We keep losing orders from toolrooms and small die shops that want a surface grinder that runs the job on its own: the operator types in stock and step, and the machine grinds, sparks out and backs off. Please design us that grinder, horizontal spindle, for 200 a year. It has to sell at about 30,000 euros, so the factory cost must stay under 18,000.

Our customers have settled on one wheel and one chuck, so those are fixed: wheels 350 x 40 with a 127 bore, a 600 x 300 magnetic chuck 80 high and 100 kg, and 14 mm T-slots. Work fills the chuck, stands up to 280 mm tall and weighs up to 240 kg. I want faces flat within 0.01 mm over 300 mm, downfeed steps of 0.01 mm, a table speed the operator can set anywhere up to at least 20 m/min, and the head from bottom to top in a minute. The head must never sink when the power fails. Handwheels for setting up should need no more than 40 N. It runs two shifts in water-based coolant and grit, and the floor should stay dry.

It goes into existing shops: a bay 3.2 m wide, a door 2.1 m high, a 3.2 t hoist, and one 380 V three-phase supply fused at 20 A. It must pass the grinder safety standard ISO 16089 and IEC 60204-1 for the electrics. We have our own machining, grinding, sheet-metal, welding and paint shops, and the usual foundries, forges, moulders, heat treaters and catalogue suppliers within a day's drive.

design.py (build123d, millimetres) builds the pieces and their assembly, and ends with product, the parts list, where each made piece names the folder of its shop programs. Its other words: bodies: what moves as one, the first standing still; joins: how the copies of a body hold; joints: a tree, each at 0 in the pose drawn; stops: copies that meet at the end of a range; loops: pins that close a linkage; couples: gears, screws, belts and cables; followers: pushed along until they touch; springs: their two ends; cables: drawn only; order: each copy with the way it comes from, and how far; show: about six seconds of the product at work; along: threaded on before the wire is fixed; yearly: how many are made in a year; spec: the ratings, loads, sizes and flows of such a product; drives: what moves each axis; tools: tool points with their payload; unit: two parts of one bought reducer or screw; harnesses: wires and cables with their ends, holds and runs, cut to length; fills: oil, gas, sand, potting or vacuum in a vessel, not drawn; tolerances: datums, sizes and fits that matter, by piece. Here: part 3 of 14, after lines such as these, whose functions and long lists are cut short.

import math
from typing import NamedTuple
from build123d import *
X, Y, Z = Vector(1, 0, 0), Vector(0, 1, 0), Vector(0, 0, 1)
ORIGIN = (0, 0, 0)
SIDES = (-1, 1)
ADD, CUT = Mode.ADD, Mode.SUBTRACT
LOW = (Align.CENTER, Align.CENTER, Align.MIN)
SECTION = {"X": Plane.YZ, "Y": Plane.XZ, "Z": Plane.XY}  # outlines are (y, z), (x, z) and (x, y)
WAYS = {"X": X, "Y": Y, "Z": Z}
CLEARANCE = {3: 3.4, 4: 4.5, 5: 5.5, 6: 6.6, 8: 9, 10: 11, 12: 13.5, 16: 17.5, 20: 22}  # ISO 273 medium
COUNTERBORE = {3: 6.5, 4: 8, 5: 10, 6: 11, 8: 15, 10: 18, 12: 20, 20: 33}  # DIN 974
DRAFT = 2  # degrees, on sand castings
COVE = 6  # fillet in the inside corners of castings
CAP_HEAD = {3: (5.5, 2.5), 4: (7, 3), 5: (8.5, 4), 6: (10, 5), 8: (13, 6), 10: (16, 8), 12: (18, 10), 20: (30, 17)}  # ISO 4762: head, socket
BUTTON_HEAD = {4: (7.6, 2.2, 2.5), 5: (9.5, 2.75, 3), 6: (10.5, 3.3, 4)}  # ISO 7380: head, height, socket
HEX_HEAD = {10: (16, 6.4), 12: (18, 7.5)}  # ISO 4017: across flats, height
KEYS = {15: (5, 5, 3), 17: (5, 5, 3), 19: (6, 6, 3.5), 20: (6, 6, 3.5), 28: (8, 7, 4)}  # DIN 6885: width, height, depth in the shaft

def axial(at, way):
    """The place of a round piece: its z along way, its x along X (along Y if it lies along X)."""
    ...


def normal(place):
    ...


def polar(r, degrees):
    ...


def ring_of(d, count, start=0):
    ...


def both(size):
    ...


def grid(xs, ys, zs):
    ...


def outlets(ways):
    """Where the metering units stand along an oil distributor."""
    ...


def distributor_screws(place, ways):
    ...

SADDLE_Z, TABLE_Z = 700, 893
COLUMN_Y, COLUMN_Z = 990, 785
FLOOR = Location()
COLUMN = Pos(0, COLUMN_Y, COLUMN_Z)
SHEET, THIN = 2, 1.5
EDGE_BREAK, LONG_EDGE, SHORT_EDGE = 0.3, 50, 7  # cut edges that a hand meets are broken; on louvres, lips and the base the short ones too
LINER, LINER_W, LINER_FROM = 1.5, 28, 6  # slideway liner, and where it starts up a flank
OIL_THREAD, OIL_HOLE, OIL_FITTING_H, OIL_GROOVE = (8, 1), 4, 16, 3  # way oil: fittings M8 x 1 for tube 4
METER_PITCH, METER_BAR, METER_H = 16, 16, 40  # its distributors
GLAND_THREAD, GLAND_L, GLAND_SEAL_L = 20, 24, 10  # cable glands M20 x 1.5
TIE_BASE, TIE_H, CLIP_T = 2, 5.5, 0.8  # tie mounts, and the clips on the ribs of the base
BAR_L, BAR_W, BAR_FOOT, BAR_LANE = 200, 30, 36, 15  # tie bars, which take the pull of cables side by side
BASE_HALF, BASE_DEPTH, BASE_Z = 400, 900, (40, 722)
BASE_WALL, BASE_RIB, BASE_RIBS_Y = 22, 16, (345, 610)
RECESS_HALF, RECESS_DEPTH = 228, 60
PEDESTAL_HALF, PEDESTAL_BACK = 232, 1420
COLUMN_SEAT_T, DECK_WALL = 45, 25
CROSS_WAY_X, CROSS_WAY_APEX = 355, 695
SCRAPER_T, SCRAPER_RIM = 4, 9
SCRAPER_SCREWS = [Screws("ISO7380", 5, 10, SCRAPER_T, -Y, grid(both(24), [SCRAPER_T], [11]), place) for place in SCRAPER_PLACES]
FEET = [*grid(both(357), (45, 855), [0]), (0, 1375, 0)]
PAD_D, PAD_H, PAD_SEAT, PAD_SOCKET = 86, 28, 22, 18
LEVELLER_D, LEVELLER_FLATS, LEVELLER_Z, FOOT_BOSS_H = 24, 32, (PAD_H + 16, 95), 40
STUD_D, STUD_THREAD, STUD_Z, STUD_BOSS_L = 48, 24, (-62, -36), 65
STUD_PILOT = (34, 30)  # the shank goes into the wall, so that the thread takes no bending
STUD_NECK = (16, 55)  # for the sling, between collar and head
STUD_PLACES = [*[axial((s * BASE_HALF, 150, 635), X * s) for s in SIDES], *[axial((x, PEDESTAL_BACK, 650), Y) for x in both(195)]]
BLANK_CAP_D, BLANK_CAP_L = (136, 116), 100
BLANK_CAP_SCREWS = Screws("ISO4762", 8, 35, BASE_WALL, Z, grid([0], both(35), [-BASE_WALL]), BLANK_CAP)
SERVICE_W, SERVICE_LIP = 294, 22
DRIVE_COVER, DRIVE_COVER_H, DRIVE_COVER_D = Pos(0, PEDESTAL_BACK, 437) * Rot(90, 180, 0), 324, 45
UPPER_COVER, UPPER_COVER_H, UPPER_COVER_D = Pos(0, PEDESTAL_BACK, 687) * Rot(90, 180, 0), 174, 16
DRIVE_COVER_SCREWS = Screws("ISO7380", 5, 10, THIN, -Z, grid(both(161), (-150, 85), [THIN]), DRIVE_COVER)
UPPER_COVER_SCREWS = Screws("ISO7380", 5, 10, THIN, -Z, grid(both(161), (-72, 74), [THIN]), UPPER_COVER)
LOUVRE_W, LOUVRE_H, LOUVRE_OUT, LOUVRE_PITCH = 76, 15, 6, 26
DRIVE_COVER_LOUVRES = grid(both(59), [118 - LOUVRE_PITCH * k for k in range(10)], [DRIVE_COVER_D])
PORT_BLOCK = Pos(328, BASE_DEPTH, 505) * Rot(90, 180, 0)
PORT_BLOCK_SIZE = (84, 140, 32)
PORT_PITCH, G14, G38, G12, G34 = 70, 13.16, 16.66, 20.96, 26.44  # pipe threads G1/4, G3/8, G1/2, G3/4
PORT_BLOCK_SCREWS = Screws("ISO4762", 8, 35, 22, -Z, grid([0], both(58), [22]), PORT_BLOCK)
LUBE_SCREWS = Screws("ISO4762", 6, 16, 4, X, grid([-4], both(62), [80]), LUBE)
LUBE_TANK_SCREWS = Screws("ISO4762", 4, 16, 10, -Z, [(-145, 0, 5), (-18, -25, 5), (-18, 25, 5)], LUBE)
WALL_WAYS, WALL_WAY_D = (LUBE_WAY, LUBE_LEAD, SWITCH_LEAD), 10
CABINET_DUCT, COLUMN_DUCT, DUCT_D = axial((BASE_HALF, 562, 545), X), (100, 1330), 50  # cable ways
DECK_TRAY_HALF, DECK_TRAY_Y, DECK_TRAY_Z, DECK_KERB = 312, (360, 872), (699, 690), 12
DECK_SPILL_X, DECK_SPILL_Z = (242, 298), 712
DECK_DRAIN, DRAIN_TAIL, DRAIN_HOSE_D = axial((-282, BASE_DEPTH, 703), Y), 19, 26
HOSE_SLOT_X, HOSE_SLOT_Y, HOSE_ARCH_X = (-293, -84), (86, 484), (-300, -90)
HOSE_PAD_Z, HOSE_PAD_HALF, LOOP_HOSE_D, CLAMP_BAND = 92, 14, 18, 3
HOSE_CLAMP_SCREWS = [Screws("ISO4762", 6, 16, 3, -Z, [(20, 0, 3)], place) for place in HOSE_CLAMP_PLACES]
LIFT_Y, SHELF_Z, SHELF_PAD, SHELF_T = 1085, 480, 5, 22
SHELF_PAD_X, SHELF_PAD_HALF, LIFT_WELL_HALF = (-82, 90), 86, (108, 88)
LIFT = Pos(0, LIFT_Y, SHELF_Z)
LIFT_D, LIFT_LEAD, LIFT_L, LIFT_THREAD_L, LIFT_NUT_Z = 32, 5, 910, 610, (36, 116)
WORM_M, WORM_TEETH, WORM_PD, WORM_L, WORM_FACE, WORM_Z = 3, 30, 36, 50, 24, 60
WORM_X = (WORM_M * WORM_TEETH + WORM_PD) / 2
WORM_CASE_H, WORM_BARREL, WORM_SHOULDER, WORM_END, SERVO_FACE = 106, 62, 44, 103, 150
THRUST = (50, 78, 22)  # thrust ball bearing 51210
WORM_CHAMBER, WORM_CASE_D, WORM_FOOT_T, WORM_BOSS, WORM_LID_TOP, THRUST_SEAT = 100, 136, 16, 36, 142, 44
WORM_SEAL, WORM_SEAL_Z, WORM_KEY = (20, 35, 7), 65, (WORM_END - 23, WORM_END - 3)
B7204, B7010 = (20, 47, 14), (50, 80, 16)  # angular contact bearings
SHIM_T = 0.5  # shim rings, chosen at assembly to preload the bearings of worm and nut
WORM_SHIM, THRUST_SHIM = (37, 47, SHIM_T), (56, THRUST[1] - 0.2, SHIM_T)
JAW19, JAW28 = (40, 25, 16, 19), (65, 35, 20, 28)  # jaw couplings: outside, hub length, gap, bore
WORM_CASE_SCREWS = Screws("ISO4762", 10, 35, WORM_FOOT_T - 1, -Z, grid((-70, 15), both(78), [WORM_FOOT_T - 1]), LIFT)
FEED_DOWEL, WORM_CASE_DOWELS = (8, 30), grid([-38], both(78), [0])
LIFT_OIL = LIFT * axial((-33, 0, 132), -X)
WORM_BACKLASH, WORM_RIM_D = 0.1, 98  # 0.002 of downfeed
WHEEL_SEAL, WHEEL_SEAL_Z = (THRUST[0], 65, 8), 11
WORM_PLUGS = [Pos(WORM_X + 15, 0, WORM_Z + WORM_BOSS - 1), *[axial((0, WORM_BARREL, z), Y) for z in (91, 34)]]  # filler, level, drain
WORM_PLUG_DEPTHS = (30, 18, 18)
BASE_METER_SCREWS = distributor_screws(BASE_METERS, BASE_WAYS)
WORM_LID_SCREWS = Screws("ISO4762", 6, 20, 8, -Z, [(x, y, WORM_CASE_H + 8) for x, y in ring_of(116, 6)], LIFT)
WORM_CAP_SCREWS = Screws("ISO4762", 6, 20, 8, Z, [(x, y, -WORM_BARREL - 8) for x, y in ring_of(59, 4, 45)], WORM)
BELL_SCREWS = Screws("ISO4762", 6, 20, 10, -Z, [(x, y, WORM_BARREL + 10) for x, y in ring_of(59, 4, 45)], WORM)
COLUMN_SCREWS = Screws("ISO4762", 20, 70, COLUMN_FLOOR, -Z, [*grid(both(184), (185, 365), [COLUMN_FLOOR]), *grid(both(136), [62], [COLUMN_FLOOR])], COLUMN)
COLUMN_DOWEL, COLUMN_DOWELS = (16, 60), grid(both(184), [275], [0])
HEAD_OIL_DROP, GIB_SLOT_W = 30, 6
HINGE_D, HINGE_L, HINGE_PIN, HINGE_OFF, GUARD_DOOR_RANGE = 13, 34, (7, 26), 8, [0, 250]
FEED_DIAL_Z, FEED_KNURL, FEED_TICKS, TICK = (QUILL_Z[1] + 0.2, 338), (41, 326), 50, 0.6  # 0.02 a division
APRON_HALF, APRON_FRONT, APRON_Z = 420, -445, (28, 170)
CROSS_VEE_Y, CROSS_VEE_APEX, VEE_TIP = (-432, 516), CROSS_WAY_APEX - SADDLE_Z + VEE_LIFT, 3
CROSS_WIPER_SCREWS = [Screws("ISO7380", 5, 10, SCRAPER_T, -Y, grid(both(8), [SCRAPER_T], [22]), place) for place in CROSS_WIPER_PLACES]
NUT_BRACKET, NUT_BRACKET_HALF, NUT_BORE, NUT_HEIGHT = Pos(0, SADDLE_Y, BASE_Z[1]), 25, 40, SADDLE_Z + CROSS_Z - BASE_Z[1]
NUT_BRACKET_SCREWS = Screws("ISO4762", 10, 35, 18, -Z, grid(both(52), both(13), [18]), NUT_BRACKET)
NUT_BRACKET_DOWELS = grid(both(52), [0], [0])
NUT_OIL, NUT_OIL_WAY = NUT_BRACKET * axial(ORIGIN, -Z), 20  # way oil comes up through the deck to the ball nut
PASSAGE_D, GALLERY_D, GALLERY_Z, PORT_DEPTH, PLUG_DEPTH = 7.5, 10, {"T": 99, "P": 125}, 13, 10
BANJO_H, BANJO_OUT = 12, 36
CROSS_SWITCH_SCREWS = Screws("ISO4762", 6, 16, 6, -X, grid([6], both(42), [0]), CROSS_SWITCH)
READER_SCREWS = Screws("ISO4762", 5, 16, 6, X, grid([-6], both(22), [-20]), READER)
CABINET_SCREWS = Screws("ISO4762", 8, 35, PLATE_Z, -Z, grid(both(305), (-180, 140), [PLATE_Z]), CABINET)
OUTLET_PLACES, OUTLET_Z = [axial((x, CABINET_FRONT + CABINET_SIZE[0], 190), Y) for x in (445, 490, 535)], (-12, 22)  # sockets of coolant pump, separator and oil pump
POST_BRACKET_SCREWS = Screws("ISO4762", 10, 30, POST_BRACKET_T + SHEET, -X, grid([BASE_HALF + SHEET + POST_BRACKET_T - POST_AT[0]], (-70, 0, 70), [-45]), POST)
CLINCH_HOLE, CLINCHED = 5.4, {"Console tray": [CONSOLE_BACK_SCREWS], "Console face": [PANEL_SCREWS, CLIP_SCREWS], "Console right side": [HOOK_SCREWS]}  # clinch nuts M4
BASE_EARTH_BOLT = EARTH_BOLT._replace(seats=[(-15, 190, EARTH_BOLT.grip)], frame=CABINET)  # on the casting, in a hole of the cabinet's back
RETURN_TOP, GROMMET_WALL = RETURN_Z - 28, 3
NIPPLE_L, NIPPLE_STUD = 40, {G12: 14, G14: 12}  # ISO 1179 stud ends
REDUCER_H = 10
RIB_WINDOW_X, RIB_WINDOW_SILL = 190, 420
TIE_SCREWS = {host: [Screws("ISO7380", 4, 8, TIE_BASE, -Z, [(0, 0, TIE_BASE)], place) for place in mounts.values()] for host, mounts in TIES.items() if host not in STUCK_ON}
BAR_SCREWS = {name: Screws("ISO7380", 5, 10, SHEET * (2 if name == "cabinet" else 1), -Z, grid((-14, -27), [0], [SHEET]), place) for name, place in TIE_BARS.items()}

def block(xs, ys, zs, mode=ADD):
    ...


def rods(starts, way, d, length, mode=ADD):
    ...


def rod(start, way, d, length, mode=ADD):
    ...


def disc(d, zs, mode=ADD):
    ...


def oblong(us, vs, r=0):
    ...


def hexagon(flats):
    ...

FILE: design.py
def outline(corners):
    """The face inside corners (u, v) or (u, v, radius)."""
    points, ends, edges = [Vector(*c[:2]) for c in corners], [], []
    for k, (point, corner) in enumerate(zip(points, corners)):
        r = corner[2] if len(corner) > 2 else 0
        back, ahead = (points[k - 1] - point).normalized(), (points[(k + 1) % len(points)] - point).normalized()
        half = math.radians(back.get_angle(ahead)) / 2
        ends.append([point + way * (r / math.tan(half)) for way in (back, ahead)])
        if r:
            edges.append(Edge.make_three_point_arc(ends[k][0], point + (back + ahead).normalized() * (r / math.sin(half) - r), ends[k][1]))
    edges += [Edge.make_line(ends[k - 1][1], ends[k][0]) for k in range(len(ends)) if (ends[k - 1][1] - ends[k][0]).length > 1e-6]
    return Face(Wire.combine(edges)[0])


def prisms(axis, outlines, span, mode=ADD, place=FLOOR):
    """Outlines extruded along an axis over span."""
    way = WAYS[axis]
    faces = [place * Pos(way * min(span)) * SECTION[axis].location * outline(corners) for corners in outlines]
    extrude(faces, amount=abs(span[1] - span[0]), dir=(place * Pos(way)).position - place.position, mode=mode)


def prism(axis, corners, span, mode=ADD, place=FLOOR):
    prisms(axis, [corners], span, mode, place)


def cored(axis, outlines, span, closed=(0, -1), r=COVE, place=FLOOR):
    """Rooms in a casting, filleted round their closed ends: 0 is the low end of span, -1 the high one."""
    way = WAYS[axis]
    rooms = [Solid.extrude(Pos(way * min(span)) * SECTION[axis].location * outline(corners), way * abs(span[1] - span[0])) for corners in outlines]
    add([place * room.fillet(r, [edge for end in closed for edge in room.edges().group_by(Axis(ORIGIN, way))[end]]) for room in rooms], mode=CUT)


def blend(casting, r=COVE):
    """Fillets the inside corners where the last feature meets the casting."""
    new = casting.edges(Select.NEW)
    fillet([edge for edge in casting.edges() if edge in new and edge.is_interior], r)


def symmetric(half):
    """The corners of an outline from those of its right half."""
    return [*half, *[(-u, *rest) for u, *rest in half[::-1]]]


def turned(profile, mode=ADD, place=FLOOR):
    """A profile (r, z) revolved about z."""
    revolve(place * Plane.XZ.location * outline(profile), Axis.Z.located(place), mode=mode)


def drafted(corners, zs, place=FLOOR):
    """An outline that narrows by the casting's draft from zs[0] to zs[1]."""
    way = place.z_axis.direction * math.copysign(1, zs[1] - zs[0])
    face = place * Pos(0, 0, zs[0]) * outline(corners)
    extrude(face if face.normal_at().dot(way) > 0 else -face, amount=abs(zs[1] - zs[0]), taper=DRAFT)


def draw(height):
    return height * math.tan(math.radians(DRAFT))


def bevelled(profile, size=0.5):
    """A turned profile with its square outside corners chamfered."""
    points, corners = [Vector(*p[:2]) for p in profile], []
    area = sum(points[k - 1].cross(point).Z for k, point in enumerate(points))
    for k, point in enumerate(points):
        legs = points[k - 1] - point, points[(k + 1) % len(points)] - point
        cut = min(size, *(round(0.4 * leg.length, 1) for leg in legs))
        square = point.X > 0 and len(profile[k]) == 2 and abs(legs[0].dot(legs[1])) < 1e-6
        corners += [tuple(point + leg.normalized() * cut)[:2] for leg in legs] if square and cut >= 0.2 and legs[1].cross(legs[0]).Z * area > 0 else [profile[k]]
    return corners


def stepped(start, *steps, bore=0):
    """The profile of a shaft that starts at z = start; each step is (diameter, z at its end). bore: a diameter, or such steps."""

    def side(steps):
        starts = [start, *(end for _, end in steps)]
        return [(d / 2, z) for (d, end), begin in zip(steps, starts) for z in (begin, end)]

    first, *inside = side(bore if isinstance(bore, list) else [(bore, steps[-1][1])])
    return [first, *side(steps), *inside[::-1]]


def folded(path, t, r=None):
    """The section of a bent sheet that lies to the left of path, with inside radius r (one thickness if left out)."""
    points, r = [Vector(*p) for p in path], r or t
    lefts = [Z.cross(b - a).normalized() for a, b in zip(points, points[1:])]
    near, far = [], []
    for k, point in enumerate(points):
        a, b = lefts[max(k - 1, 0)], lefts[min(k, len(lefts) - 1)]
        other, turn = point + (a + b) * (t / (1 + a.dot(b))), a.cross(b).Z
        radii = (0, 0) if abs(turn) < 1e-9 else (r + t, r) if turn > 0 else (r, r + t)
        near.append((point.X, point.Y, radii[0]))
        far.append((other.X, other.Y, radii[1]))
    return near + far[::-1]


def pan(w, h, depth, t, lip=0, place=FLOOR):
    """A folded box, open at z = 0 with its face at z = depth; the two side walls end in a lip, outward (+) or inward (-)."""
    a, b, bend = w / 2, h / 2, 2 * t
    sides = [(a, 0), (a, depth), (-a, depth), (-a, 0)]
    if lip:
        foot = t if lip > 0 else 0
        sides = [(a + lip, foot), (a, foot), *sides[1:3], (-a, foot), (-a - lip, foot)]
    prism("Y", folded(sides, t), both(b - bend), place=place)
    prism("X", folded([(b, 0), (b, depth), (-b, depth), (-b, 0)], t), both(a - bend), place=place)
    prisms("Z", [oblong(both(a), (s * b, s * (b - t))) for s in SIDES], (0, depth - bend), place=place)
    prisms("Z", [oblong((s * a, s * (a - t)), both(b - t - 0.5)) for s in SIDES], (bend if lip else 0, depth - bend), place=place)


def oil_port(at, way, depth):
    """The seat of a way oil fitting, and the passage under it."""
    turned(stepped(0, (OIL_THREAD[0], 10), (OIL_HOLE, depth)), CUT, axial(at, way))


def ticks(d, count, zs):
    """A ring of engraved lines on a drum."""
    flutes(d, count, TICK, zs)


def louvres(middles, t):
    """Louvres pressed up from a sheet; middles lie on its outside, and they open toward -y."""
    x, y, h = LOUVRE_W / 2, LOUVRE_H / 2, LOUVRE_OUT
    slope = Solid.extrude(Pos(-x, 0, 0) * Plane.YZ.location * outline([(-y, 0), (y, 0), (-y, h)]), X * LOUVRE_W)
    hood = slope & Solid.extrude(Pos(0, -y, 0) * Plane.XZ.location * outline([(-x, 0), (x, 0), (x - h, h), (h - x, h)]), Y * LOUVRE_H)
    for drop, mode in ((0, ADD), (t, CUT)):
        add([Pos(Vector(at) - Z * drop) * hood for at in middles], mode=mode)


def bent(points, d, r, bore=0):
    """Rod or tube through points, with bends of radius r."""
    with BuildLine() as path:
        FilletPolyline(*points, radius=r)
    with BuildSketch(Plane(points[0], z_dir=Vector(points[1]) - Vector(points[0]))) as section:
        Circle(d / 2)
        if bore:
            Circle(bore / 2, mode=CUT)
    sweep(section.sketch, path.wire())


def deburred(blank, *planes, shortest=LONG_EDGE):
    """The blank with its cut edges broken by hand before it is coated; if planes are given, those in them, with the mouths of holes."""
    with BuildPart() as piece:
        add(blank)
        sides = {}
        for face in piece.faces():
            for edge in face.edges():
                long = edge.geom_type == GeomType.LINE and edge.length > shortest
                in_plane = any(plane.contains(edge.center(), 0.001) for plane in planes)
                if (long and not planes) or (in_plane and (long or edge.is_closed)):
                    sides.setdefault(edge, []).append(face.normal_at(edge.center()))
        chamfer([edge for edge, ways in sides.items() if ways[0].get_angle(ways[-1]) > 60 and not edge.is_interior], EDGE_BREAK)
    return piece.part


def screw_holes(screws, piece, d, start, end):
    home = (screws.frame if piece is None else piece).inverse()
    with Locations(*[home * place * Pos(0, 0, -end) for place in screws.places]):
        Cylinder(d / 2, end - start, align=LOW, mode=CUT)


def clear(screws, piece=None, sunk=0):
    """Clearance holes for screws in the piece that stands at piece (the screws' own frame if left out), counterbored by sunk."""
    screw_holes(screws, piece, CLEARANCE[screws.d], 0, screws.grip)
    if sunk:
        screw_holes(screws, piece, COUNTERBORE[screws.d], -sunk, 0)


def bores(holes):
    """Holes, each given by its mouth, its way in, its diameter and its depth."""
    add([Solid.make_cylinder(d / 2, depth, Plane(at, z_dir=way)) for at, way, d, depth in holes], mode=CUT)


def tap_all(patterns, piece):
    """Tapped holes for patterns of screws, at the major diameter; a set screw's hole runs out to the surface."""
    holes = []
    for screws in patterns:
        start = -screws.d if screws.standard == "ISO4026" else screws.grip
        mouths = [piece.inverse() * place * Pos(0, 0, -start) for place in screws.places]
        holes += [(mouth.position, -normal(mouth), screws.d, screws.length + screws.d / 2 - start) for mouth in mouths]
    bores(holes)


def tap(screws, piece=None):
    tap_all([screws], screws.frame if piece is None else piece)


def grommet_holes(places, piece, d, t):
    """Holes in a wall of t for the grommets of a lead or hose of d."""
    for place in places:
        turned(stepped(-t, (d + 2 * GROMMET_WALL, 0)), CUT, piece.inverse() * place)


def plug_socket(place, size):
    """The mouth of a rectangular socket, under z = 0 of place."""
    wide, high, deep = size
    prism("Z", oblong(both(wide / 2), both(high / 2), 1), (-deep, 0), CUT, place)


def wire_entries(module):
    for side in SIDES:
        if entries := [at for at in module.entries.values() if at[1] * side > 0]:
            rods(entries, Y * -side, 4.5, 3, CUT)


def keyway(d, zs, mode=CUT):
    """The seat of a round-ended key on the +x side of a shaft along z; added, it is the key itself."""
    w, h, deep = KEYS[d]
    prism("X", oblong(both(w / 2), zs, w / 2), (d / 2 - deep, d / 2 - deep + h), mode)


def keyed_bore(d, zs):
    w, h, deep = KEYS[d]
    disc(d, zs, CUT)
    block((0, d / 2 - deep + h + 0.3), both(w / 2), zs, CUT)


def tab_slot(nut, start, long):
    """The outline of the slot for a tab washer, along a thread that begins at z = start."""
    return oblong(both(nut.slot / 2), (start - nut.slot / 2, start + long + nut.slot / 2), nut.slot / 2 - 0.01)


def vee(centre, apex, top, tip=0):
    """The section of a 90 degree vee, cut off tip above its apex."""
    foot = [(centre - tip, apex + tip), (centre + tip, apex + tip)] if tip else [(centre, apex)]
    return [*foot, (centre + top - apex, top), (centre - top + apex, top)]


def way_groove(centre, apex, top):
    """The section of a 90 degree vee way with a relief along its root."""
    half = [(1.2, apex - 3), (3, apex - 1.2), (3, apex + 3), (top - apex, top)]
    return [*[(centre + u, v) for u, v in half], *[(centre - u, v) for u, v in half[::-1]]]


def tee(throat, head, high, deep, top=0):
    """The section of a T-slot or T-nut under a face at v = 0."""
    return symmetric([(throat / 2, top), (throat / 2, high - deep), (head / 2, high - deep), (head / 2, -deep)])


def gear(module, teeth, backlash):
    """The face of a 20 degree involute gear with a gap on +x."""
    pitch = module * teeth / 2
    base, root, tip = pitch * math.cos(math.radians(20)), pitch - 1.25 * module, pitch + module
    start = max(base, root)

    def roll(r):
        angle = math.acos(base / r)
        return math.tan(angle) - angle

    def flank(k, side, r):
        half = (math.pi * module / 2 - backlash) / (2 * pitch) + roll(pitch) - roll(max(r, base))
        return polar(r, 360 * (k + 0.5) / teeth + side * math.degrees(half))

    edges = []
    for k in range(teeth):
        for side in SIDES:
            edges.append(Edge.make_three_point_arc(*(flank(k, side, r) for r in (start, pitch, tip))))
            if root < base:
                edges.append(Edge.make_line(flank(k, side, root), flank(k, side, base)))
        edges.append(Edge.make_three_point_arc(flank(k, -1, tip), flank(k, 0, tip), flank(k, 1, tip)))
        edges.append(Edge.make_three_point_arc(flank(k, 1, root), flank(k + 0.5, 0, root), flank(k + 1, -1, root)))
    return Face(Wire.combine(edges)[0])


def rack_gaps(module, tips, gap_at, span):
    """The tooth gaps within span of a rack whose teeth point down to v = tips; one gap lies at gap_at."""
    pitch, lean = math.pi * module, math.tan(math.radians(20))
    mouth, floor = pitch / 4 + module * lean, pitch / 4 - 1.25 * module * lean
    middles = [gap_at + pitch * k for k in range(math.ceil((span[0] + mouth - gap_at) / pitch), math.floor((span[1] - mouth - gap_at) / pitch) + 1)]
    return [[(u - mouth, tips), (u + mouth, tips), (u + floor, tips + 2.25 * module), (u - floor, tips + 2.25 * module)] for u in middles]


def sector(radii, angles, zs, mode=ADD):
    revolve(Rot(0, 0, angles[0]) * Plane.XZ.location * outline(oblong(radii, zs)), Axis.Z, angles[1] - angles[0], mode=mode)


def flutes(d, count, size, zs, mode=CUT):
    rods([(x, y, zs[0]) for x, y in ring_of(d, count)], Z, size, zs[1] - zs[0], mode)


def fins(radii, angles, zs):
    with Locations(*[Rot(0, 0, a) * Pos(sum(radii) / 2, 0, sum(zs) / 2) for a in angles]):
        Box(radii[1] - radii[0], 3, zs[1] - zs[0])


def pan_heads(places):
    """The cross-head screws of a bought unit."""
    for place in places:
        turned([(0, 0), (4, 0), (4, 3, 2), (0, 3)], place=place)
        for turn in (0, 90):
            prism("Z", oblong(both(2), both(0.4)), (1.5, 3), CUT, place * Rot(0, 0, turn))


def grille(z, r):
    """Rings of air slots in the end of a fan cowl."""
    for ring in range(28, r, 15):
        with Locations((0, 0, z)):
            with PolarLocations(ring, ring // 5):
                Box(8, 24, 6, mode=CUT)


# ---------------------------------------------------------------- standard parts


def make_screw(screws):
    d, length = screws.d, screws.length
    shank = [(0, -length), (d / 2 - 0.6, -length), (d / 2, 0.6 - length), (d / 2, 0)]
    with BuildPart() as screw:
        if screws.standard == "ISO4762":
            head, socket = CAP_HEAD[d]
            turned([*shank, (head / 2, 0), (head / 2, 0.9 * d), (head / 2 - 0.1 * d, d), (0, d)])
            prism("Z", hexagon(socket), (0.45 * d, d), CUT)
        elif screws.standard == "ISO7380":
            head, high, socket = BUTTON_HEAD[d]
            turned([*shank, (head / 2, 0), (head / 2, 0.15 * high), (0.42 * head, 0.55 * high), (0.22 * head, high), (0, high)])
            prism("Z", hexagon(socket), (0.35 * high, high), CUT)
        elif screws.standard == "ISO4017":
            turned([*shank, (0, 0)])
            prism("Z", hexagon(HEX_HEAD[d][0]), (0, HEX_HEAD[d][1]))
        elif screws.standard == "DIN580":
            turned([*shank, (10, 0), (10, 3), (6, 7), (0, 7)])
            with Locations(axial((0, 0, 19), X)):
                Torus(14, 4)
        else:
            turned([*shank, (0, 0)])
            prism("Z", hexagon(d / 2), (-0.6 * d, 0), CUT)
    return screw.part


def make_nut(d, flats, high):
    with BuildPart() as nut:
        prism("Z", hexagon(flats), (0, high))
        disc(d, (0, high), CUT)
    return nut.part


def make_clinch_nut():
    with BuildPart() as nut:
        turned(stepped(-0.9, (CLINCH_HOLE, 0), (7.9, 2), bore=4))
    return nut.part


def make_lock_nut(size):
    """It stands on its tab washer, whose back is z = 0."""
    d, outside, high, face, _, t, *_ = size
    with BuildPart() as nut:
        turned([(d / 2, t), (face / 2, t), (outside / 2, t + (outside - face) / 2 * math.tan(math.radians(30))), (outside / 2, t + high), (d / 2, t + high)])
        with PolarLocations(outside / 2, 4):
            Box(4, size.slot, t + high, align=LOW, mode=CUT)
    return nut.part


def make_tab_washer(size):
    """Its outer tabs lean away from the bearing; the one at -x is bent into a slot of the nut."""
    d, outside, high, face, over_tabs, t, slot, floor = size
    lean, tab, seat = math.tan(math.radians(25)), both(slot / 2 - 0.1), outside / 2 - 2
    rise = (over_tabs - face) / 2 * lean
    with BuildPart() as washer:
        disc(face, (0, high))
        for k in range(11):
            prism("Z", oblong((0, -over_tabs if k else -seat - t), tab), (0, high), place=Rot(0, 0, 360 * k / 11))
        turned([(d / 2, 0), (face / 2, 0), (over_tabs / 2, rise), (over_tabs / 2, rise + t), (face / 2, t), (d / 2, t)], Mode.INTERSECT)
        block((-seat - t, -seat), tab, ((seat + t - face / 2) * lean, t + high / 2))
        block((floor + 0.2, d / 2 + 1), tab, (0, t))
    return washer.part


def make_key(d, length):
    with BuildPart() as key:
        keyway(d, (0, length), ADD)
    return key.part


def make_dowel(d, length):
    with BuildPart() as dowel:
        disc(d, (0, length))
        chamfer(dowel.edges().filter_by(GeomType.CIRCLE), 0.1 * d)
    return dowel.part


def make_o_ring(bore, cord):
    with BuildPart() as ring:
        Torus((bore + cord) / 2, cord / 2)
    return ring.part


def make_u_cup(bore, outside, high):
    """As fitted: its heel on z = 0, its lips toward the pressure."""
    inner, outer = bore / 2, outside / 2
    with BuildPart() as seal:
        turned([(inner + 0.2, 0), (outer - 0.2, 0), (outer + 0.3, high - 1), (outer - 0.8, high), ((inner + outer) / 2, high / 2), (inner + 0.8, high), (inner - 0.3, high - 1)])
    return seal.part


def make_ring(bore, outside, high):
    with BuildPart() as ring:
        turned(stepped(0, (outside, high), bore=bore))
    return ring.part


def make_e_clip():
    with BuildPart() as clip:
        turned(stepped(0, (12, 0.7), bore=6))
        prism("Z", [(0, -2.6), (2, -2.6), (7, -3), (7, 3), (2, 2.6), (0, 2.6)], (0, 0.7), CUT)
    return clip.part


def make_cable_gland(d):
    """Tightened, with its seal closed on a cable or conduit of d."""
    with BuildPart() as gland:
        turned([(0, -9), (GLAND_THREAD / 2, -9), (GLAND_THREAD / 2, 0), (11, 0), (11, GLAND_L, 3), (0, GLAND_L)])
        for zs in ((0, 5), (9, 18)):
            prism("Z", hexagon(24), zs)
        turned(stepped(-9, (15, GLAND_L - GLAND_SEAL_L), (d, GLAND_L)), CUT)
    return gland.part


def make_outlet():
    """A panel socket M23, held by a gland's lock nut."""
    back, mouth = OUTLET_Z
    with BuildPart() as outlet:
        turned(stepped(back, (GLAND_THREAD, 0), (23, mouth)))
        prism("Z", hexagon(25), (0, 5))
        turned(stepped(mouth - 12, (20.5, mouth), bore=17), CUT)
        rods([(x, y, mouth) for x, y in ring_of(11, 6)], -Z, 2, 10, CUT)
    return outlet.part


def make_rib_clip():
    """A spring clip astride a rib's edge, which is z = 0, with a bridge for a cable tie."""
    y = BASE_RIB / 2
    with BuildPart() as clip:
        prism("X", [(-y - CLIP_T, -18), (y + CLIP_T, -18), (y + CLIP_T, CLIP_T, CLIP_T), (-y - CLIP_T, CLIP_T, CLIP_T)], both(9))
        prism("X", symmetric([(y, -18), (y - 0.2, -15), (y, -12), (y, 0)]), both(9), CUT)  # its barbs bite
        prism("X", oblong(both(5), (0, TIE_H), CLIP_T), both(5))
        block(both(5), both(5 - CLIP_T), (CLIP_T, TIE_H - CLIP_T), CUT)
    return clip.part


def make_tie_bar():
    """Its foot lies on z = 0; the cables cross its +x face along y, each tied through the slots beside its lane."""
    with BuildPart() as bar:
        prism("Y", folded([(-BAR_FOOT, 0), (0, 0), (0, BAR_L)], SHEET), both(BAR_W / 2))
        fillet(bar.edges().filter_by(Axis.X).group_by(Axis.Z)[-1], 4)
        prisms("X", [oblong(both(4), (z - 1.5, z + 1.5), 1) for z in range(BAR_LANE, BAR_L - 3, BAR_LANE)], (-SHEET, 0), CUT)
        clear(BAR_SCREWS["column"])
    return bar.part


def make_tie_mount():
    with BuildPart() as saddle:
        prism("Z", oblong(both(9.5), both(9.5), 2), (0, TIE_BASE))
        prisms("Z", [oblong((s * 5, s * 8), both(6)) for s in SIDES], (TIE_BASE, TIE_H))
        prisms("Z", [oblong((s * 5, s * 8), both(2.5)) for s in SIDES], (TIE_BASE, 4), CUT)
        disc(CLEARANCE[4], (0, TIE_BASE), CUT)
    return saddle.part


def make_banjo():
    """Screwed into a G3/8 port under z = 0; its hose leaves toward +x."""
    outlet = axial((0, 0, BANJO_H), X)
    with BuildPart() as banjo:
        turned(bevelled(stepped(-10, (G38, 0), (21, 2 * BANJO_H))))
        turned(stepped(0, (16, BANJO_OUT)), place=outlet)
        prism("Z", hexagon(19), (18, BANJO_OUT - 2), place=outlet)
        prism("Z", hexagon(8), (2 * BANJO_H - 5, 2 * BANJO_H), CUT)
        disc(GALLERY_D, (-10, BANJO_H + 5), CUT)
        turned(stepped(0, (GALLERY_D - 0.5, 18), (7.5, BANJO_OUT)), CUT, outlet)  # the bore of a DN10 hose's tail
    return banjo.part


def make_screw_plug():
    with BuildPart() as plug:
        turned(bevelled(stepped(-8, (G14, 0), (18, 3))))
        prism("Z", hexagon(6), (-2, 3), CUT)
    return plug.part


def make_hose_nipple(thread, flats, bore):
    with BuildPart() as nipple:
        turned(stepped(-NIPPLE_STUD[thread], (thread, 0), (flats - 3, NIPPLE_L)))
        for zs in ((0, 9), (13, 28)):
            prism("Z", hexagon(flats), zs)
        disc(bore, (-NIPPLE_STUD[thread], NIPPLE_L), CUT)
    return nipple.part


def make_reducer():
    with BuildPart() as reducer:
        disc(G12, (-NIPPLE_STUD[G12], 0))
        prism("Z", hexagon(27), (0, REDUCER_H))
        disc(G14, (-NIPPLE_STUD[G12], REDUCER_H), CUT)
    return reducer.part


def make_hose_tail():
    with BuildPart() as tail:
        turned(bevelled(stepped(-14, (G34, 8), (DRAIN_TAIL, 40))))
        prism("Z", hexagon(30), (0, 8))
        disc(DRAIN_TAIL - 3, (-14, 40), CUT)
    return tail.part


def make_hose_clamp(d, screws):
    """A rubber-lined P-clip on z = 0, round a hose of d along y."""
    centre, end = d / 2 + CLAMP_BAND, screws.seats[0][0] + 9
    with BuildPart() as clamp:
        rod((0, -10, centre), Y, 2 * centre - 1, 20)
        prism("Z", [(0, -9), (end, -9, 6), (end, 9, 6), (0, 9)], (0, screws.grip))
        rod((0, -10, centre), Y, d, 20, CUT)
        clear(screws)
    return clamp.part

def make_hose_clip(d, spigot):
    """A worm-drive clip, with the length of a hose of d that it squeezes onto its spigot."""
    with BuildPart() as clip:
        disc(d + 1.6, both(4.5))
        block((-d / 2 - 9, -d / 2), both(7), both(5))
        prism("Z", hexagon(7), (7, 13), place=axial((-d / 2 - 5, 0, 0), -Y))
        disc(spigot, both(5), CUT)
    return clip.part


def make_outer_ring(bore, outside, wide):
    """Of an angular contact bearing, its back on z = 0."""
    mean, ball = (bore + outside) / 4, 0.29 * (outside - bore)
    with BuildPart() as ring:
        turned([(mean + 0.2 * ball, 0), (outside / 2, 0, 1), (outside / 2, wide, 1), (mean + 0.47 * ball, wide), (mean + 0.47 * ball, wide / 2), (mean + 0.2 * ball, wide / 2)])
        with Locations((0, 0, wide / 2)):
            Torus(mean, ball / 2 + 0.1, mode=CUT)
    return ring.part


def make_inner_ring(bore, outside, wide):
    """With its balls and cage as one ring."""
    mean, ball = (bore + outside) / 4, 0.29 * (outside - bore)
    with BuildPart() as ring:
        turned([(bore / 2, 0, 1), (mean - 0.3 * ball, 0), (mean - 0.3 * ball, wide), (bore / 2, wide, 1)])
        with Locations((0, 0, wide / 2)):
            Torus(mean, ball / 2)
    return ring.part


def make_thrust_housing_washer():
    bore, outside, high = THRUST
    with BuildPart() as washer:
        turned(stepped(0, (outside, 6.5), bore=bore + 2))
    return washer.part


def make_thrust_shaft_washer():
    """With its balls and cage as one ring."""
    bore, outside, high = THRUST
    with BuildPart() as washer:
        turned(stepped(high - 6.5, (outside - 1, high), bore=bore))
        turned(oblong((bore / 2 + 2, outside / 2 - 2), (6.5, high - 3), 3))
    return washer.part


def make_jaw_hub(outside, long, gap, bore, screw):
    with BuildPart() as hub:
        disc(outside, (0, long))
        for k in range(4):
            sector((0.32 * outside, outside / 2), (90 * k + 11.5, 90 * k + 33.5), (long, long + gap - 2))
        keyed_bore(bore, (0, long))
        rod((0, 0, 13 if bore < 20 else 17), -X, screw, outside, CUT)
    return hub.part


def make_spider(outside, long, gap, bore):
    with BuildPart() as spider:
        turned(stepped(long, (0.62 * outside, long + gap), bore=bore + 1))
        for k in range(8):
            sector((0.3 * outside, outside / 2), (45 * k - 11.5, 45 * k + 11.5), (long, long + gap))
    return spider.part


def make_motor_shaft(d, out, inside, key):
    with BuildPart() as shaft:
        turned([(0, -inside), (d / 2, -inside), (d / 2, out - 0.8), (d / 2 - 0.8, out), (0, out)])
        keyway(round(d), (out - 5 - key, out - 5), ADD)
    return shaft.part


def make_shaft_seal(bore, outside, wide):
    """Its lip points to -z."""
    r, rim = bore / 2, outside / 2
    with BuildPart() as seal:
        turned([(rim, 0), (rim, wide), (r + 1, wide), (r - 0.1, 2), (r + 0.6, 1), (r + 2.2, 1), (r + 2.4, wide - 1.5), (rim - 1.5, wide - 1.5), (rim - 1.5, 0)])
    return seal.part


def make_oil_fitting():
    with BuildPart() as fitting:
        turned(stepped(-7, (OIL_THREAD[0], 0), (7, OIL_FITTING_H)))
        for zs in ((0, 5), (8, OIL_FITTING_H)):
            prism("Z", hexagon(10), zs)
        turned(stepped(-7, (2.5, 6), (4, OIL_FITTING_H)), CUT)
    return fitting.part


def make_oil_distributor(ways):
    """Fed at its -x end."""
    screws = distributor_screws(FLOOR, ways)
    end = screws.seats[1][0] + 8
    with BuildPart() as distributor:
        block(both(end), both(9), (0, METER_BAR))
        prisms("Z", [[(x + u, v) for u, v in hexagon(11)] for x in outlets(ways)], (METER_BAR, METER_H - 8))
        rods(grid(outlets(ways), [0], [METER_BAR]), Z, 8, METER_H - METER_BAR)
        rod((-end, 0, METER_BAR / 2), -X, 10, 10)
        clear(screws)
    return distributor.part


def make_threaded_rod(screws):
    with BuildPart() as stud:
        turned(bevelled(stepped(-screws.length, (screws.d, 0))))
    return stud.part


def make_circlip(groove, outside, thick):
    with BuildPart() as clip:
        sector((groove / 2, outside / 2), (12, 348), (0, thick))
    return clip.part


def make_liner(length):
    """A strip of slideway liner with a zigzag oil groove, fed at its middle or at an end; its running face is z = 0."""
    reach = length / 2 - HEAD_OIL_DROP
    turns = 2 * round(reach / 90)
    zigzag = [(0, -reach), *[(7 * SIDES[k % 2], reach * ((2 * k + 1) / turns - 1)) for k in range(turns)], (0, reach)]
    with BuildPart() as liner:
        Box(LINER_W, length, LINER, align=LOW)
        prism("Z", [*[(x + OIL_GROOVE / 2, y) for x, y in zigzag], *[(x - OIL_GROOVE / 2, y) for x, y in zigzag[::-1]]], (0, LINER), CUT)
        rods(grid([0], (-reach, 0, reach), [0]), Z, OIL_HOLE + 3, LINER, CUT)
    return liner.part


def make_hinge_pin_half(hand):
    """Of a weld-on hinge, left or right handed: its web is welded to the frame at +x."""
    with BuildPart() as half:
        turned(stepped(-HINGE_L, (HINGE_D, 0), HINGE_PIN))
        prism("Z", [(x, y * hand) for x, y in ((0, 0.5), (HINGE_OFF, 0.5), (HINGE_OFF, 14), (0, 5))], (-HINGE_L, -0.5))
    return half.part


def make_hinge_socket_half(hand):
    """Its web is welded to the door at +x."""
    with BuildPart() as half:
        disc(HINGE_D, (0, HINGE_L))
        block((0, HINGE_OFF), (-5 * hand, -0.5 * hand), (0.5, HINGE_L))
        disc(HINGE_PIN[0] + 0.1, (0, HINGE_PIN[1] + 2), CUT)
    return half.part


# ---------------------------------------------------------------- base


def deck_tray():
    """The room of the tray in the deck; a kerb stays round the hose slot."""
    (front, back), half = DECK_TRAY_Y, DECK_TRAY_HALF
    kerb_x, kerb_y = HOSE_SLOT_X[1] + DECK_KERB, HOSE_SLOT_Y[1] + DECK_KERB
    with BuildPart() as tray:
        prism("Z", [(x, y, 12) for x, y in ((kerb_x, front), (half, front), (half, back), (-half, back), (-half, kerb_y), (kerb_x, kerb_y))], (DECK_TRAY_Z[1] - 1, BASE_Z[1]))
        split(bisect_by=Plane((0, back, DECK_TRAY_Z[1]), z_dir=(0, DECK_TRAY_Z[0] - DECK_TRAY_Z[1], back - front)))
        fillet(tray.faces().sort_by(Axis.Z)[0].edges(), COVE)
    return tray.part


def base_casting():
    low, top = BASE_Z
    inner, ped, shelf = BASE_HALF - BASE_WALL, PEDESTAL_HALF - BASE_WALL, SHELF_Z - SHELF_PAD
    front, back = RECESS_DEPTH + BASE_WALL, BASE_DEPTH - BASE_WALL
    bays = list(zip((front, *(y + BASE_RIB / 2 for y in BASE_RIBS_Y)), (*(y - BASE_RIB / 2 for y in BASE_RIBS_Y), back)))
    first_bay = symmetric([(RECESS_HALF + 8, front, 10), (RECESS_HALF + BASE_WALL, BASE_WALL, 10), (inner, BASE_WALL, 10), (inner, bays[0][1], 10)])
    deck = CROSS_WAY_X - 50
    under_deck = symmetric([(RECESS_HALF + 15, front + 8, 18), (RECESS_HALF + BASE_WALL + 7, BASE_WALL + 8, 10), (deck, BASE_WALL + 8, 10), (deck, bays[0][1] - 8, 10)])
    pedestal_room, well = oblong(both(ped), (BASE_DEPTH, PEDESTAL_BACK - BASE_WALL), 10), [LIFT_Y + y for y in both(LIFT_WELL_HALF[1])]
    tray, rib = deck_tray(), BASE_RIB / 2 + COVE
    with BuildPart() as base:
        prism("Z", symmetric([(RECESS_HALF - 14, RECESS_DEPTH, 8), (RECESS_HALF, 0, 8), (BASE_HALF, 0, 10), (BASE_HALF, BASE_DEPTH, 10), (PEDESTAL_HALF, BASE_DEPTH, 8), (PEDESTAL_HALF, PEDESTAL_BACK, 8)]), (low, COLUMN_Z))
        prism("X", [(0, top), (back, top, COVE), (back, COLUMN_Z), (0, COLUMN_Z)], both(BASE_HALF), CUT)
        prisms("Y", [oblong((s * PEDESTAL_HALF, s * BASE_HALF), (top, COLUMN_Z)) for s in SIDES], (0, PEDESTAL_BACK), CUT)
        cored("Z", [first_bay, *[oblong(both(inner), ys, 10) for ys in bays[1:]]], (low, CROSS_WAY_APEX - DECK_WALL), [-1])  # three bays between ribs, open below
        cored("Z", [under_deck], (CROSS_WAY_APEX - DECK_WALL - 1, top - DECK_WALL), [-1])
        add(tray, mode=CUT)
        prism("Y", oblong(DECK_SPILL_X, (DECK_SPILL_Z, top + 10), COVE), (DECK_TRAY_Y[1] - 1, BASE_DEPTH), CUT)
        cored("Z", [pedestal_room], (low, shelf - SHELF_T), [-1])  # under and over the shelf for the downfeed
        cored("Z", [pedestal_room], (shelf, COLUMN_Z - COLUMN_SEAT_T))
        cored("Z", [oblong(both(ped - 8), (BASE_DEPTH + 8, well[0] - 14), 10), oblong(both(155), (well[1] + 14, PEDESTAL_BACK - BASE_WALL - 8), 10)],
              (top + 12, COLUMN_Z - DECK_WALL), [-1])  # the column's seat is thick only round its screws
        prism("Z", oblong(SHELF_PAD_X, both(SHELF_PAD_HALF), 10), (-SHELF_T, 0), place=LIFT)
        blend(base, 3)
        prism("Z", oblong(*map(both, LIFT_WELL_HALF), 12), (1, COLUMN_Z), CUT, LIFT)
        prisms("Y", [oblong((s * 40, s * RIB_WINDOW_X), zs, 50) for s in SIDES for zs in ((140, 340), (RIB_WINDOW_SILL, 620))], (BASE_RIBS_Y[0] - 20, back - 20), CUT)  # core windows
        prisms("Y", [oblong((s * 40, s * RIB_WINDOW_X), zs, 50) for s in SIDES for zs in ((140, 340), (shelf + 15, 660))], (back, BASE_DEPTH), CUT)
        prism("Y", oblong(both(125), (310, 730), 20), (PEDESTAL_BACK - 110, PEDESTAL_BACK), CUT)  # service opening
        rod(LIFT.position, -Z, 50, SHELF_PAD + SHELF_T, CUT)
        prisms("Z", [oblong((x - 35, x + 35), (y - 35, y + 35), 8) for x, y, _ in FEET], (low, low + FOOT_BOSS_H))  # bosses of the levelling screws
        blend(base, 4)
        for place in STUD_PLACES:
            turned(stepped(-STUD_BOSS_L, (56, -10)), place=place)
            blend(base, 3)
        prism("Z", oblong(both(22), both(50), 12), (-BASE_WALL, 0), CUT, PORT_BLOCK)
        rod(CABINET_DUCT.position, -X, DUCT_D, BASE_WALL, CUT)
        rod((*COLUMN_DUCT, COLUMN_Z), -Z, DUCT_D, COLUMN_SEAT_T, CUT)
        prism("X", symmetric([(HOSE_PAD_HALF, low), (HOSE_PAD_HALF, HOSE_PAD_Z + 20, COVE), (BASE_RIB / 2, HOSE_PAD_Z + 44)]), (HOSE_ARCH_X[0] - 12, HOSE_ARCH_X[1] + 12), place=Pos(0, BASE_RIBS_Y[1], 0))
        blend(base, 3)
        for y, head, r in zip(BASE_RIBS_Y, (CROSS_WAY_APEX - DECK_WALL - 20, HOSE_PAD_Z), (20, 4)):  # arches for the hoses to the saddle
            prism("Y", oblong(HOSE_ARCH_X, (0, head), r), (y - rib - 1, y + rib + 1), CUT)
        prism("Z", oblong(HOSE_SLOT_X, HOSE_SLOT_Y, 8), (CROSS_WAY_APEX - DECK_WALL - 50, top), CUT)
    return base.part


def base_threads():
    return (COLUMN_SCREWS, WORM_CASE_SCREWS, NUT_BRACKET_SCREWS, DRIVE_COVER_SCREWS, UPPER_COVER_SCREWS, PORT_BLOCK_SCREWS,
            LUBE_SCREWS, *TIE_SCREWS["Base"], CABINET_SCREWS, POST_BRACKET_SCREWS, CROSS_SWITCH_SCREWS, READER_SCREWS, BASE_EARTH_BOLT, *SCRAPER_SCREWS, *HOSE_CLAMP_SCREWS, BAR_SCREWS["cabinet"])


def make_base():
    with BuildPart() as base:
        add(base_casting())
        prisms("Y", [way_groove(x, CROSS_WAY_APEX, BASE_Z[1]) for x in both(CROSS_WAY_X)], (0, BASE_DEPTH), CUT)
        rods(FEET, Z, LEVELLER_D, BASE_Z[0] + FOOT_BOSS_H, CUT)
        bores([(place.position, -normal(place), *size) for place in STUD_PLACES for size in ((STUD_THREAD, STUD_BOSS_L), STUD_PILOT)])
        rod(NUT_OIL.position, -Z, NUT_OIL_WAY, DECK_WALL, CUT)
        rod(DECK_DRAIN.position, -Y, G34, BASE_DEPTH - DECK_TRAY_Y[1] + COVE, CUT)  # G3/4
        bores([(place.position, normal(place), WALL_WAY_D, BASE_WALL) for place in WALL_WAYS])
        rods([COLUMN.position + at for at in COLUMN_DOWELS], -Z, COLUMN_DOWEL[0], COLUMN_SEAT_T, CUT)
        rods([LIFT.position + at for at in WORM_CASE_DOWELS], -Z, FEED_DOWEL[0], SHELF_PAD + SHELF_T, CUT)
        rods([NUT_BRACKET.position + at for at in NUT_BRACKET_DOWELS], -Z, FEED_DOWEL[0], DECK_WALL, CUT)
        for screws in (BASE_METER_SCREWS, *TIE_SCREWS["Shelf"]):
            screw_holes(screws, FLOOR, screws.d, screws.grip, screws.grip + SHELF_T)
        clear(BLANK_CAP_SCREWS, FLOOR)
        tap_all(base_threads(), FLOOR)
    return base.part


def make_way_scraper(depth):
    """Wipes a slide's vee where it runs out over the end of a way of this depth."""
    with BuildPart() as scraper:
        prism("Y", symmetric([(3, 3), (depth, depth), (depth + SCRAPER_RIM, depth, 2), (depth + SCRAPER_RIM, 8, 6), (14, -6, 10)]), (0, SCRAPER_T))
        clear(SCRAPER_SCREWS[0])
    return scraper.part


def make_cross_wiper():
    """On the rear end of a saddle's vee; it pushes the grit off the base's way."""
    with BuildPart() as wiper:
        prism("Y", [(x, z, 1) for x, z in vee(0, 0, SADDLE_Z + APRON_Z[0] - 1 - CROSS_WAY_APEX, VEE_TIP)], (0, SCRAPER_T))
        clear(CROSS_WIPER_SCREWS[0])
    return wiper.part


def make_levelling_pad():
    with BuildPart() as pad:
        turned(bevelled([(0, 0), (PAD_D / 2, 0), (PAD_D / 2, 5), (35, PAD_H, 3), (PAD_SOCKET / 2, PAD_H), (PAD_SOCKET / 2, PAD_SEAT), (0, PAD_SEAT)]))
    return pad.part


def make_levelling_screw():
    with BuildPart() as screw:
        turned(bevelled(stepped(PAD_SEAT, (PAD_SOCKET - 0.2, PAD_H + 1), (20, LEVELLER_Z[0]), (LEVELLER_D, LEVELLER_Z[1])), 1.5))
        prism("Z", hexagon(LEVELLER_FLATS), (PAD_H + 1, PAD_H + 10))
    return screw.part


def make_lifting_stud():
    with BuildPart() as stud:
        turned(bevelled(stepped(STUD_Z[0], (STUD_THREAD, STUD_Z[1]), (20, -STUD_PILOT[1]), (STUD_PILOT[0] - 0.05, 2), (STUD_D, 73)), 2))
        turned(oblong((STUD_PILOT[0] / 2, STUD_D / 2), STUD_NECK), CUT)
    return stud.part


def blank_cap_casting():
    foot, tip = (d / 2 for d in BLANK_CAP_D)
    wall = 7
    with BuildPart() as rooms:
        turned([(0, 0), (foot - wall, 0), (tip - wall, BLANK_CAP_L - wall), (0, BLANK_CAP_L - wall)])
        prism("Y", symmetric([(8, 0), (4, BLANK_CAP_L)]), both(foot), CUT)  # a web for the screws
        fillet(rooms.edges() - rooms.edges().group_by(Axis.Z)[0], 4)
    with BuildPart() as cap:
        turned([(0, 0), (foot, 0), (tip, BLANK_CAP_L, 4), (0, BLANK_CAP_L)])
        add(rooms.part, mode=CUT)
    return cap.part


def make_blank_cap():
    with BuildPart() as cap:
        add(blank_cap_casting())
        tap(BLANK_CAP_SCREWS)
    return cap.part


def make_drive_cover():
    with BuildPart() as cover:
        pan(SERVICE_W, DRIVE_COVER_H, DRIVE_COVER_D, THIN, SERVICE_LIP)
        louvres(DRIVE_COVER_LOUVRES, THIN)
        clear(DRIVE_COVER_SCREWS)
    return cover.part


def make_upper_cover():
    with BuildPart() as cover:
        pan(SERVICE_W, UPPER_COVER_H, UPPER_COVER_D, THIN, SERVICE_LIP)
        clear(UPPER_COVER_SCREWS)
    return cover.part


def make_port_block():
    wide, high, thick = PORT_BLOCK_SIZE
    with BuildPart() as ports:
        prism("Z", oblong(both(wide / 2), both(high / 2), 2), (0, thick))
        rods(grid([0], both(PORT_PITCH / 2), [0]), Z, G12, thick, CUT)  # G1/2 ports
        clear(PORT_BLOCK_SCREWS, sunk=thick - PORT_BLOCK_SCREWS.grip)
    return ports.part


def make_lubricator():
    with BuildPart() as pump:
        prism("Z", oblong((-152, -4), both(58), 12), (-5, 5))
        block((-4, 0), both(72), (-5, 105))
        prism("Y", oblong((-112, -27), (4, 102), 5), both(50))
        rod((-69, -50, 72), -Y, 34, 6)  # timer knob
        rod((-130, -30, 5), Z, 16, 26)  # outlet
        rod((-132, 25, 5), Z, 30, 14)  # filler
        rod((-112, 0, 52), -X, 36, 28)  # gauge
        rods(grid((-110, -85, -55), [-15], [-5]), -Z, 16, 85)  # pump, float switch and suction filter
        rod((0, 20, 60), -X, 10, 4, CUT)
        clear(LUBE_SCREWS)
        clear(LUBE_TANK_SCREWS)
    return pump.part


def make_lubricator_tank():
    with BuildPart() as tank:
        prism("Z", oblong((-149, -14), both(55), 22), (-136, -5))
        fillet(tank.edges().group_by(Axis.Z)[0], 14)
        prism("Z", oblong((-146, -17), both(52), 19), (-126, -5), CUT)
        rods([(x, y, -5) for x, y, _ in LUBE_TANK_SCREWS.seats], -Z, 9, 12)
        tap(LUBE_TANK_SCREWS)
    return tank.part


# ---------------------------------------------------------------- downfeed


def worm_case_casting():
    r, top = WORM_CASE_D / 2, WORM_Z + WORM_BOSS
    with BuildPart() as case:
        drafted(oblong((-85, WORM_X + WORM_BOSS + 6), both(92), 12), (0, WORM_FOOT_T))
        turned([(0, 0), (r, 0), (r - draw(WORM_CASE_H), WORM_CASE_H), (0, WORM_CASE_H)])
        blend(case, 2.5)
        drafted(oblong([WORM_X + s * (WORM_BOSS + 3) for s in SIDES], both(WORM_BARREL + 6), 5), (8, top))
        blend(case, 2)
    return case.part


def make_worm_case():
    with BuildPart() as case:
        add(worm_case_casting())
        prisms("Z", [oblong((-45, WORM_X + 45), (s * WORM_BARREL, s * 70)) for s in SIDES], (WORM_FOOT_T, WORM_CASE_H), CUT)
        turned(stepped(0, (THRUST[0], WORM_Z - THRUST_SEAT), (THRUST[1], 26), (WORM_CHAMBER, WORM_CASE_H)), CUT)
        rod((WORM_X, -WORM_BARREL, WORM_Z), Y, B7204[1], 2 * WORM_BARREL, CUT)
        rods(WORM_CASE_DOWELS, Z, FEED_DOWEL[0], WORM_FOOT_T, CUT)
        disc(WHEEL_SEAL[1], (0, WHEEL_SEAL_Z), CUT)
        bores([(place.position, -normal(place), G14, depth) for place, depth in zip(WORM_PLUGS, WORM_PLUG_DEPTHS)])  # G1/4
        turned(stepped(0, (20, 1)), CUT, WORM_PLUGS[0])
        clear(WORM_CASE_SCREWS, sunk=1)
        tap_all((WORM_LID_SCREWS, WORM_CAP_SCREWS, BELL_SCREWS), LIFT)
    return case.part


def make_worm_lid():
    """Way oil comes in through its collar and runs down the screw into the nut."""
    seat, port = WORM_Z + THRUST_SEAT, LIFT_OIL.position - LIFT.position
    with BuildPart() as lid:
        turned(bevelled(stepped(seat - 6, (WORM_CHAMBER - 0.1, WORM_CASE_H), (130, WORM_CASE_H + 15), (70, WORM_LID_TOP), bore=[(THRUST[1], seat + SHIM_T), (THRUST[0], 122), (LIFT_D + 2, WORM_LID_TOP)])))
        rod(port, -X, 14, 3, CUT)
        rod(port, X, OIL_THREAD[0], 20, CUT)
        clear(WORM_LID_SCREWS, sunk=7)
    return lid.part


def make_thrust_shim():
    bore, outside, thick = THRUST_SHIM
    with BuildPart() as shim:
        turned(stepped(0, (outside, thick), bore=bore))
    return shim.part


def worm_wheel_hub():
    low, high = LIFT_NUT_Z
    return stepped(2, (49.94, 30), (THRUST[0], WORM_Z - 22), (66, WORM_Z + 22), (THRUST[0], 90), (49.94, high), bore=[(LIFT_D + 2, low), (LIFT_D, high)])


def worm_wheel_blank():
    """The rim is throated to the worm."""
    throat = WORM_PD / 2 - WORM_M
    with BuildPart() as blank:
        turned(bevelled(worm_wheel_hub()))
        turned(oblong((30, WORM_RIM_D / 2), [WORM_Z + z for z in both(WORM_FACE / 2)]))
        with Locations((0, 0, WORM_Z)):
            Torus(WORM_X, throat, mode=CUT)
    return blank.part


def worm_wheel_gap(z):
    """The section of a tooth gap at z over the worm's axis: the flanks that the worm's thread generates there."""
    pitch, rise, lean = WORM_M * WORM_TEETH / 2, WORM_M / 2, math.tan(math.radians(20))
    tip, root = (math.sqrt((WORM_PD / 2 + k * WORM_M) ** 2 - z**2) for k in (1, 1.25))

    def thread(u, side):
        return rise * math.atan2(z, u) + side * (math.pi * WORM_M / 4 + WORM_BACKLASH / 2 - (math.hypot(u, z) - WORM_PD / 2) * lean)

    def flank(u, side):
        slope = rise * z / (u**2 + z**2) + side * lean * u / math.hypot(u, z)
        contact = Vector(WORM_X - u, (pitch - WORM_X + u) / slope, z)
        return contact.rotate(Axis.Z, math.degrees((thread(u, side) - contact.Y) / pitch))

    edges, ends = [], []
    for side in SIDES:
        last = next(tip - k / 20 for k in range(200) if math.hypot(*tuple(flank(tip - k / 20, side))[:2]) > WORM_RIM_D / 2 + 0.2)
        points = [flank(u, side) for u in (tip, (tip + last) / 2, last)]
        ends.append((Vector(WORM_X - root, thread(root, side), z), points[-1]))
        edges += [Edge.make_line(ends[-1][0], points[0]), Edge.make_three_point_arc(*points)]
    return Wire.combine([*edges, *[Edge.make_line(*pair) for pair in zip(*ends)]])[0]


def make_worm_wheel():
    """The bronze worm wheel is also the nut of the elevating screw, Tr 32 x 5. Its teeth wrap the worm, and touch it along a line."""
    gap = Solid.make_loft([worm_wheel_gap((WORM_FACE + 0.4) * k / 6) for k in range(-3, 4)])
    with BuildPart() as wheel:
        add(worm_wheel_blank())
        add([Pos(0, 0, WORM_Z) * Rot(0, 0, 360 * k / WORM_TEETH) * gap for k in range(WORM_TEETH)], mode=CUT)
    return wheel.part


def worm_blank():
    with BuildPart() as blank:
        journal = WORM_SHOULDER + B7204[2]
        turned(bevelled(stepped(-journal, (20.01, -WORM_SHOULDER), (26, -WORM_L / 2), (WORM_PD + 2 * WORM_M, WORM_L / 2), (26, WORM_SHOULDER), (20.01, WORM_END - JAW19[1]), (19, WORM_END))))
    return blank.part

def make_worm():
    lead, lean = math.pi * WORM_M, math.tan(math.radians(20))
    root, tip = WORM_PD / 2 - 1.25 * WORM_M, WORM_PD / 2 + WORM_M
    floor, mouth = lead / 4 - 1.25 * WORM_M * lean, lead / 4 + (WORM_M + 0.5) * lean
    gap = Plane.XZ.location * outline([(root, -floor), (tip + 0.5, -mouth), (tip + 0.5, mouth), (root, floor)])
    groove = sweep(gap, Helix(lead, lead, WORM_PD / 2), is_frenet=True)
    with BuildPart() as worm:
        add(worm_blank())
        for k in range(-4, 4):
            add(Pos(0, 0, k * lead) * groove, mode=CUT)
        keyway(19, WORM_KEY)
    return worm.part


def make_worm_cap():
    end = -WORM_SHOULDER - B7204[2] - SHIM_T
    with BuildPart() as cap:
        turned(bevelled(stepped(-WORM_BARREL - 8, (73, -WORM_BARREL), (46.95, end), bore=[(0, -WORM_BARREL), (38, end)])))
        clear(WORM_CAP_SCREWS)
    return cap.part
